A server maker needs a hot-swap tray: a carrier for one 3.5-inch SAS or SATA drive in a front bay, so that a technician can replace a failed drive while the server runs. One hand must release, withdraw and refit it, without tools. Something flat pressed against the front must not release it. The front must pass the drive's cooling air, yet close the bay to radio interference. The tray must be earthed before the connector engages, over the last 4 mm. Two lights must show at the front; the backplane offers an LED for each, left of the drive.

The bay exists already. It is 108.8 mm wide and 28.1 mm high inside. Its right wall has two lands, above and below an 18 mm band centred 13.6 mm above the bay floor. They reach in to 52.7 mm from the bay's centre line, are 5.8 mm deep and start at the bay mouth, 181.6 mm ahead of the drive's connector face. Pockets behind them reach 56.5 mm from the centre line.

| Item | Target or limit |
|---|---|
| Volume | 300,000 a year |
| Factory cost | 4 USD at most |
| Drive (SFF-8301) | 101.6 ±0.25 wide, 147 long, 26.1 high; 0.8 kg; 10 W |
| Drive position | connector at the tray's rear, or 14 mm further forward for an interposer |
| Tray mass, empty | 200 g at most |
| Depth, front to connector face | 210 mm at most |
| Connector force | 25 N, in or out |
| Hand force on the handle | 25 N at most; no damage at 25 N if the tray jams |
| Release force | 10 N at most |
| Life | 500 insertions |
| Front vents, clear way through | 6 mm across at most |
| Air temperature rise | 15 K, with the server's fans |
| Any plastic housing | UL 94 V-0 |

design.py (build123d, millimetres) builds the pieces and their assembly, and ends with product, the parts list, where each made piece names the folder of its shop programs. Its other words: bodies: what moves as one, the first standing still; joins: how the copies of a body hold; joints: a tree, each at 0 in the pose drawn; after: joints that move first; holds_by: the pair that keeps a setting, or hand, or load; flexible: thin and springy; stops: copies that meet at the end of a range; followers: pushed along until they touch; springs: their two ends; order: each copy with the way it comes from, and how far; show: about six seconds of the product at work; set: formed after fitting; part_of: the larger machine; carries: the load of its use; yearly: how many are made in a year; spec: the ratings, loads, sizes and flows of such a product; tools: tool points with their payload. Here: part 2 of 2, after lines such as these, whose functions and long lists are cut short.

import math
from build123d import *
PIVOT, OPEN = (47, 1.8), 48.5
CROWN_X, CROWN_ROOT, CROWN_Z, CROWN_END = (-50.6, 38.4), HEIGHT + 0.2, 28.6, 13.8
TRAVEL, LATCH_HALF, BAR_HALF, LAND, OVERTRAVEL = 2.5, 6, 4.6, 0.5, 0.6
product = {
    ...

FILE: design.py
    "order": [
        {"put": ["Frame-1"]},
        {"put": ["Insulator-1"], "path": [[0, 0, 0.5], [0, 5, 0], [0, 0, 30]]},
        {"put": ["Rail spring-1"], "from": [-1, 0, 0], "travel": 15},
        {"put": ["Status light pipe-1"], "from": [-1, 0, 0], "travel": 15},
        {"put": ["Activity light pipe-1"], "from": [-1, 0, 0], "travel": 15},
        {"group": "catch", "steps": [{"put": ["Catch-1"]}, {"put": ["Catch spring-1"], "from": [-1, 0, 0], "travel": 15}]},
        {"group": "front", "steps": [
            {"put": ["Bezel-1"]},
            {"put": ["Handle spring-1"], "from": [0, -1, 0], "travel": 30},
            {"put": ["Handle-1"], "from": [0, -1, 0], "travel": 30},
            {"put": ["Pivot pin-1"], "from": [0, 0, -1], "travel": 30},
            {"put": ["Button-1"], "from": [0, 1, 0], "travel": 30},
            {"put": ["@catch"], "from": [0, 1, 0], "travel": 30},
            {"put": ["Shield-1"], "from": [0, 1, 0], "travel": 30}]},
        {"put": ["@front"], "from": [0, -1, 0], "travel": 35},
        {"put": ["Bezel screw-1", "Bezel screw-2"], "from": [0, 1, 0], "travel": 20},
        {"put": ["Side contact-1"], "from": [1, 0, 0], "travel": 10},
        {"put": ["Rail screw-1", "Rail screw-2"], "from": [1, 0, 0], "travel": 10},
        {"put": ["Floor screw-1"], "from": [0, 0, -1], "travel": 10},
    ],

    "show": [{"move": {"handle": OPEN - 4}, "seconds": 1.4}, {"move": {"handle": OPEN}, "seconds": 1}, {"move": {"button": TRAVEL}, "seconds": 1.4},
             {"move": {"handle": 0}, "seconds": 1.4}, {"move": {"button": 0}, "seconds": 0.8}],
    "carries": [{"on": ["Frame-1"], "newtons": 8}],  # the drive, on its four screws
    "spec": {
        "mates": [["Frame-1", "drive 3.5 bay"]],
        "swap": {"pull": [0, -1, 0], "grip": "Handle-1", "release": "button", "tools": False},
        "air": {"in": [0, -1, 0], "watts": 10, "rise": 15},  # the drive's heat; with the handle shut 4 cm2 lie open in line, at 1.4 m/s
        "size": [None, None, CROWN_Z], "grams": 165,
        "work": [{"drive": "button", "by": "finger", "out": "catch", "travel": TRAVEL}],
        "loads": [{"joint": "handle", "newtons": 25}],
    },
}
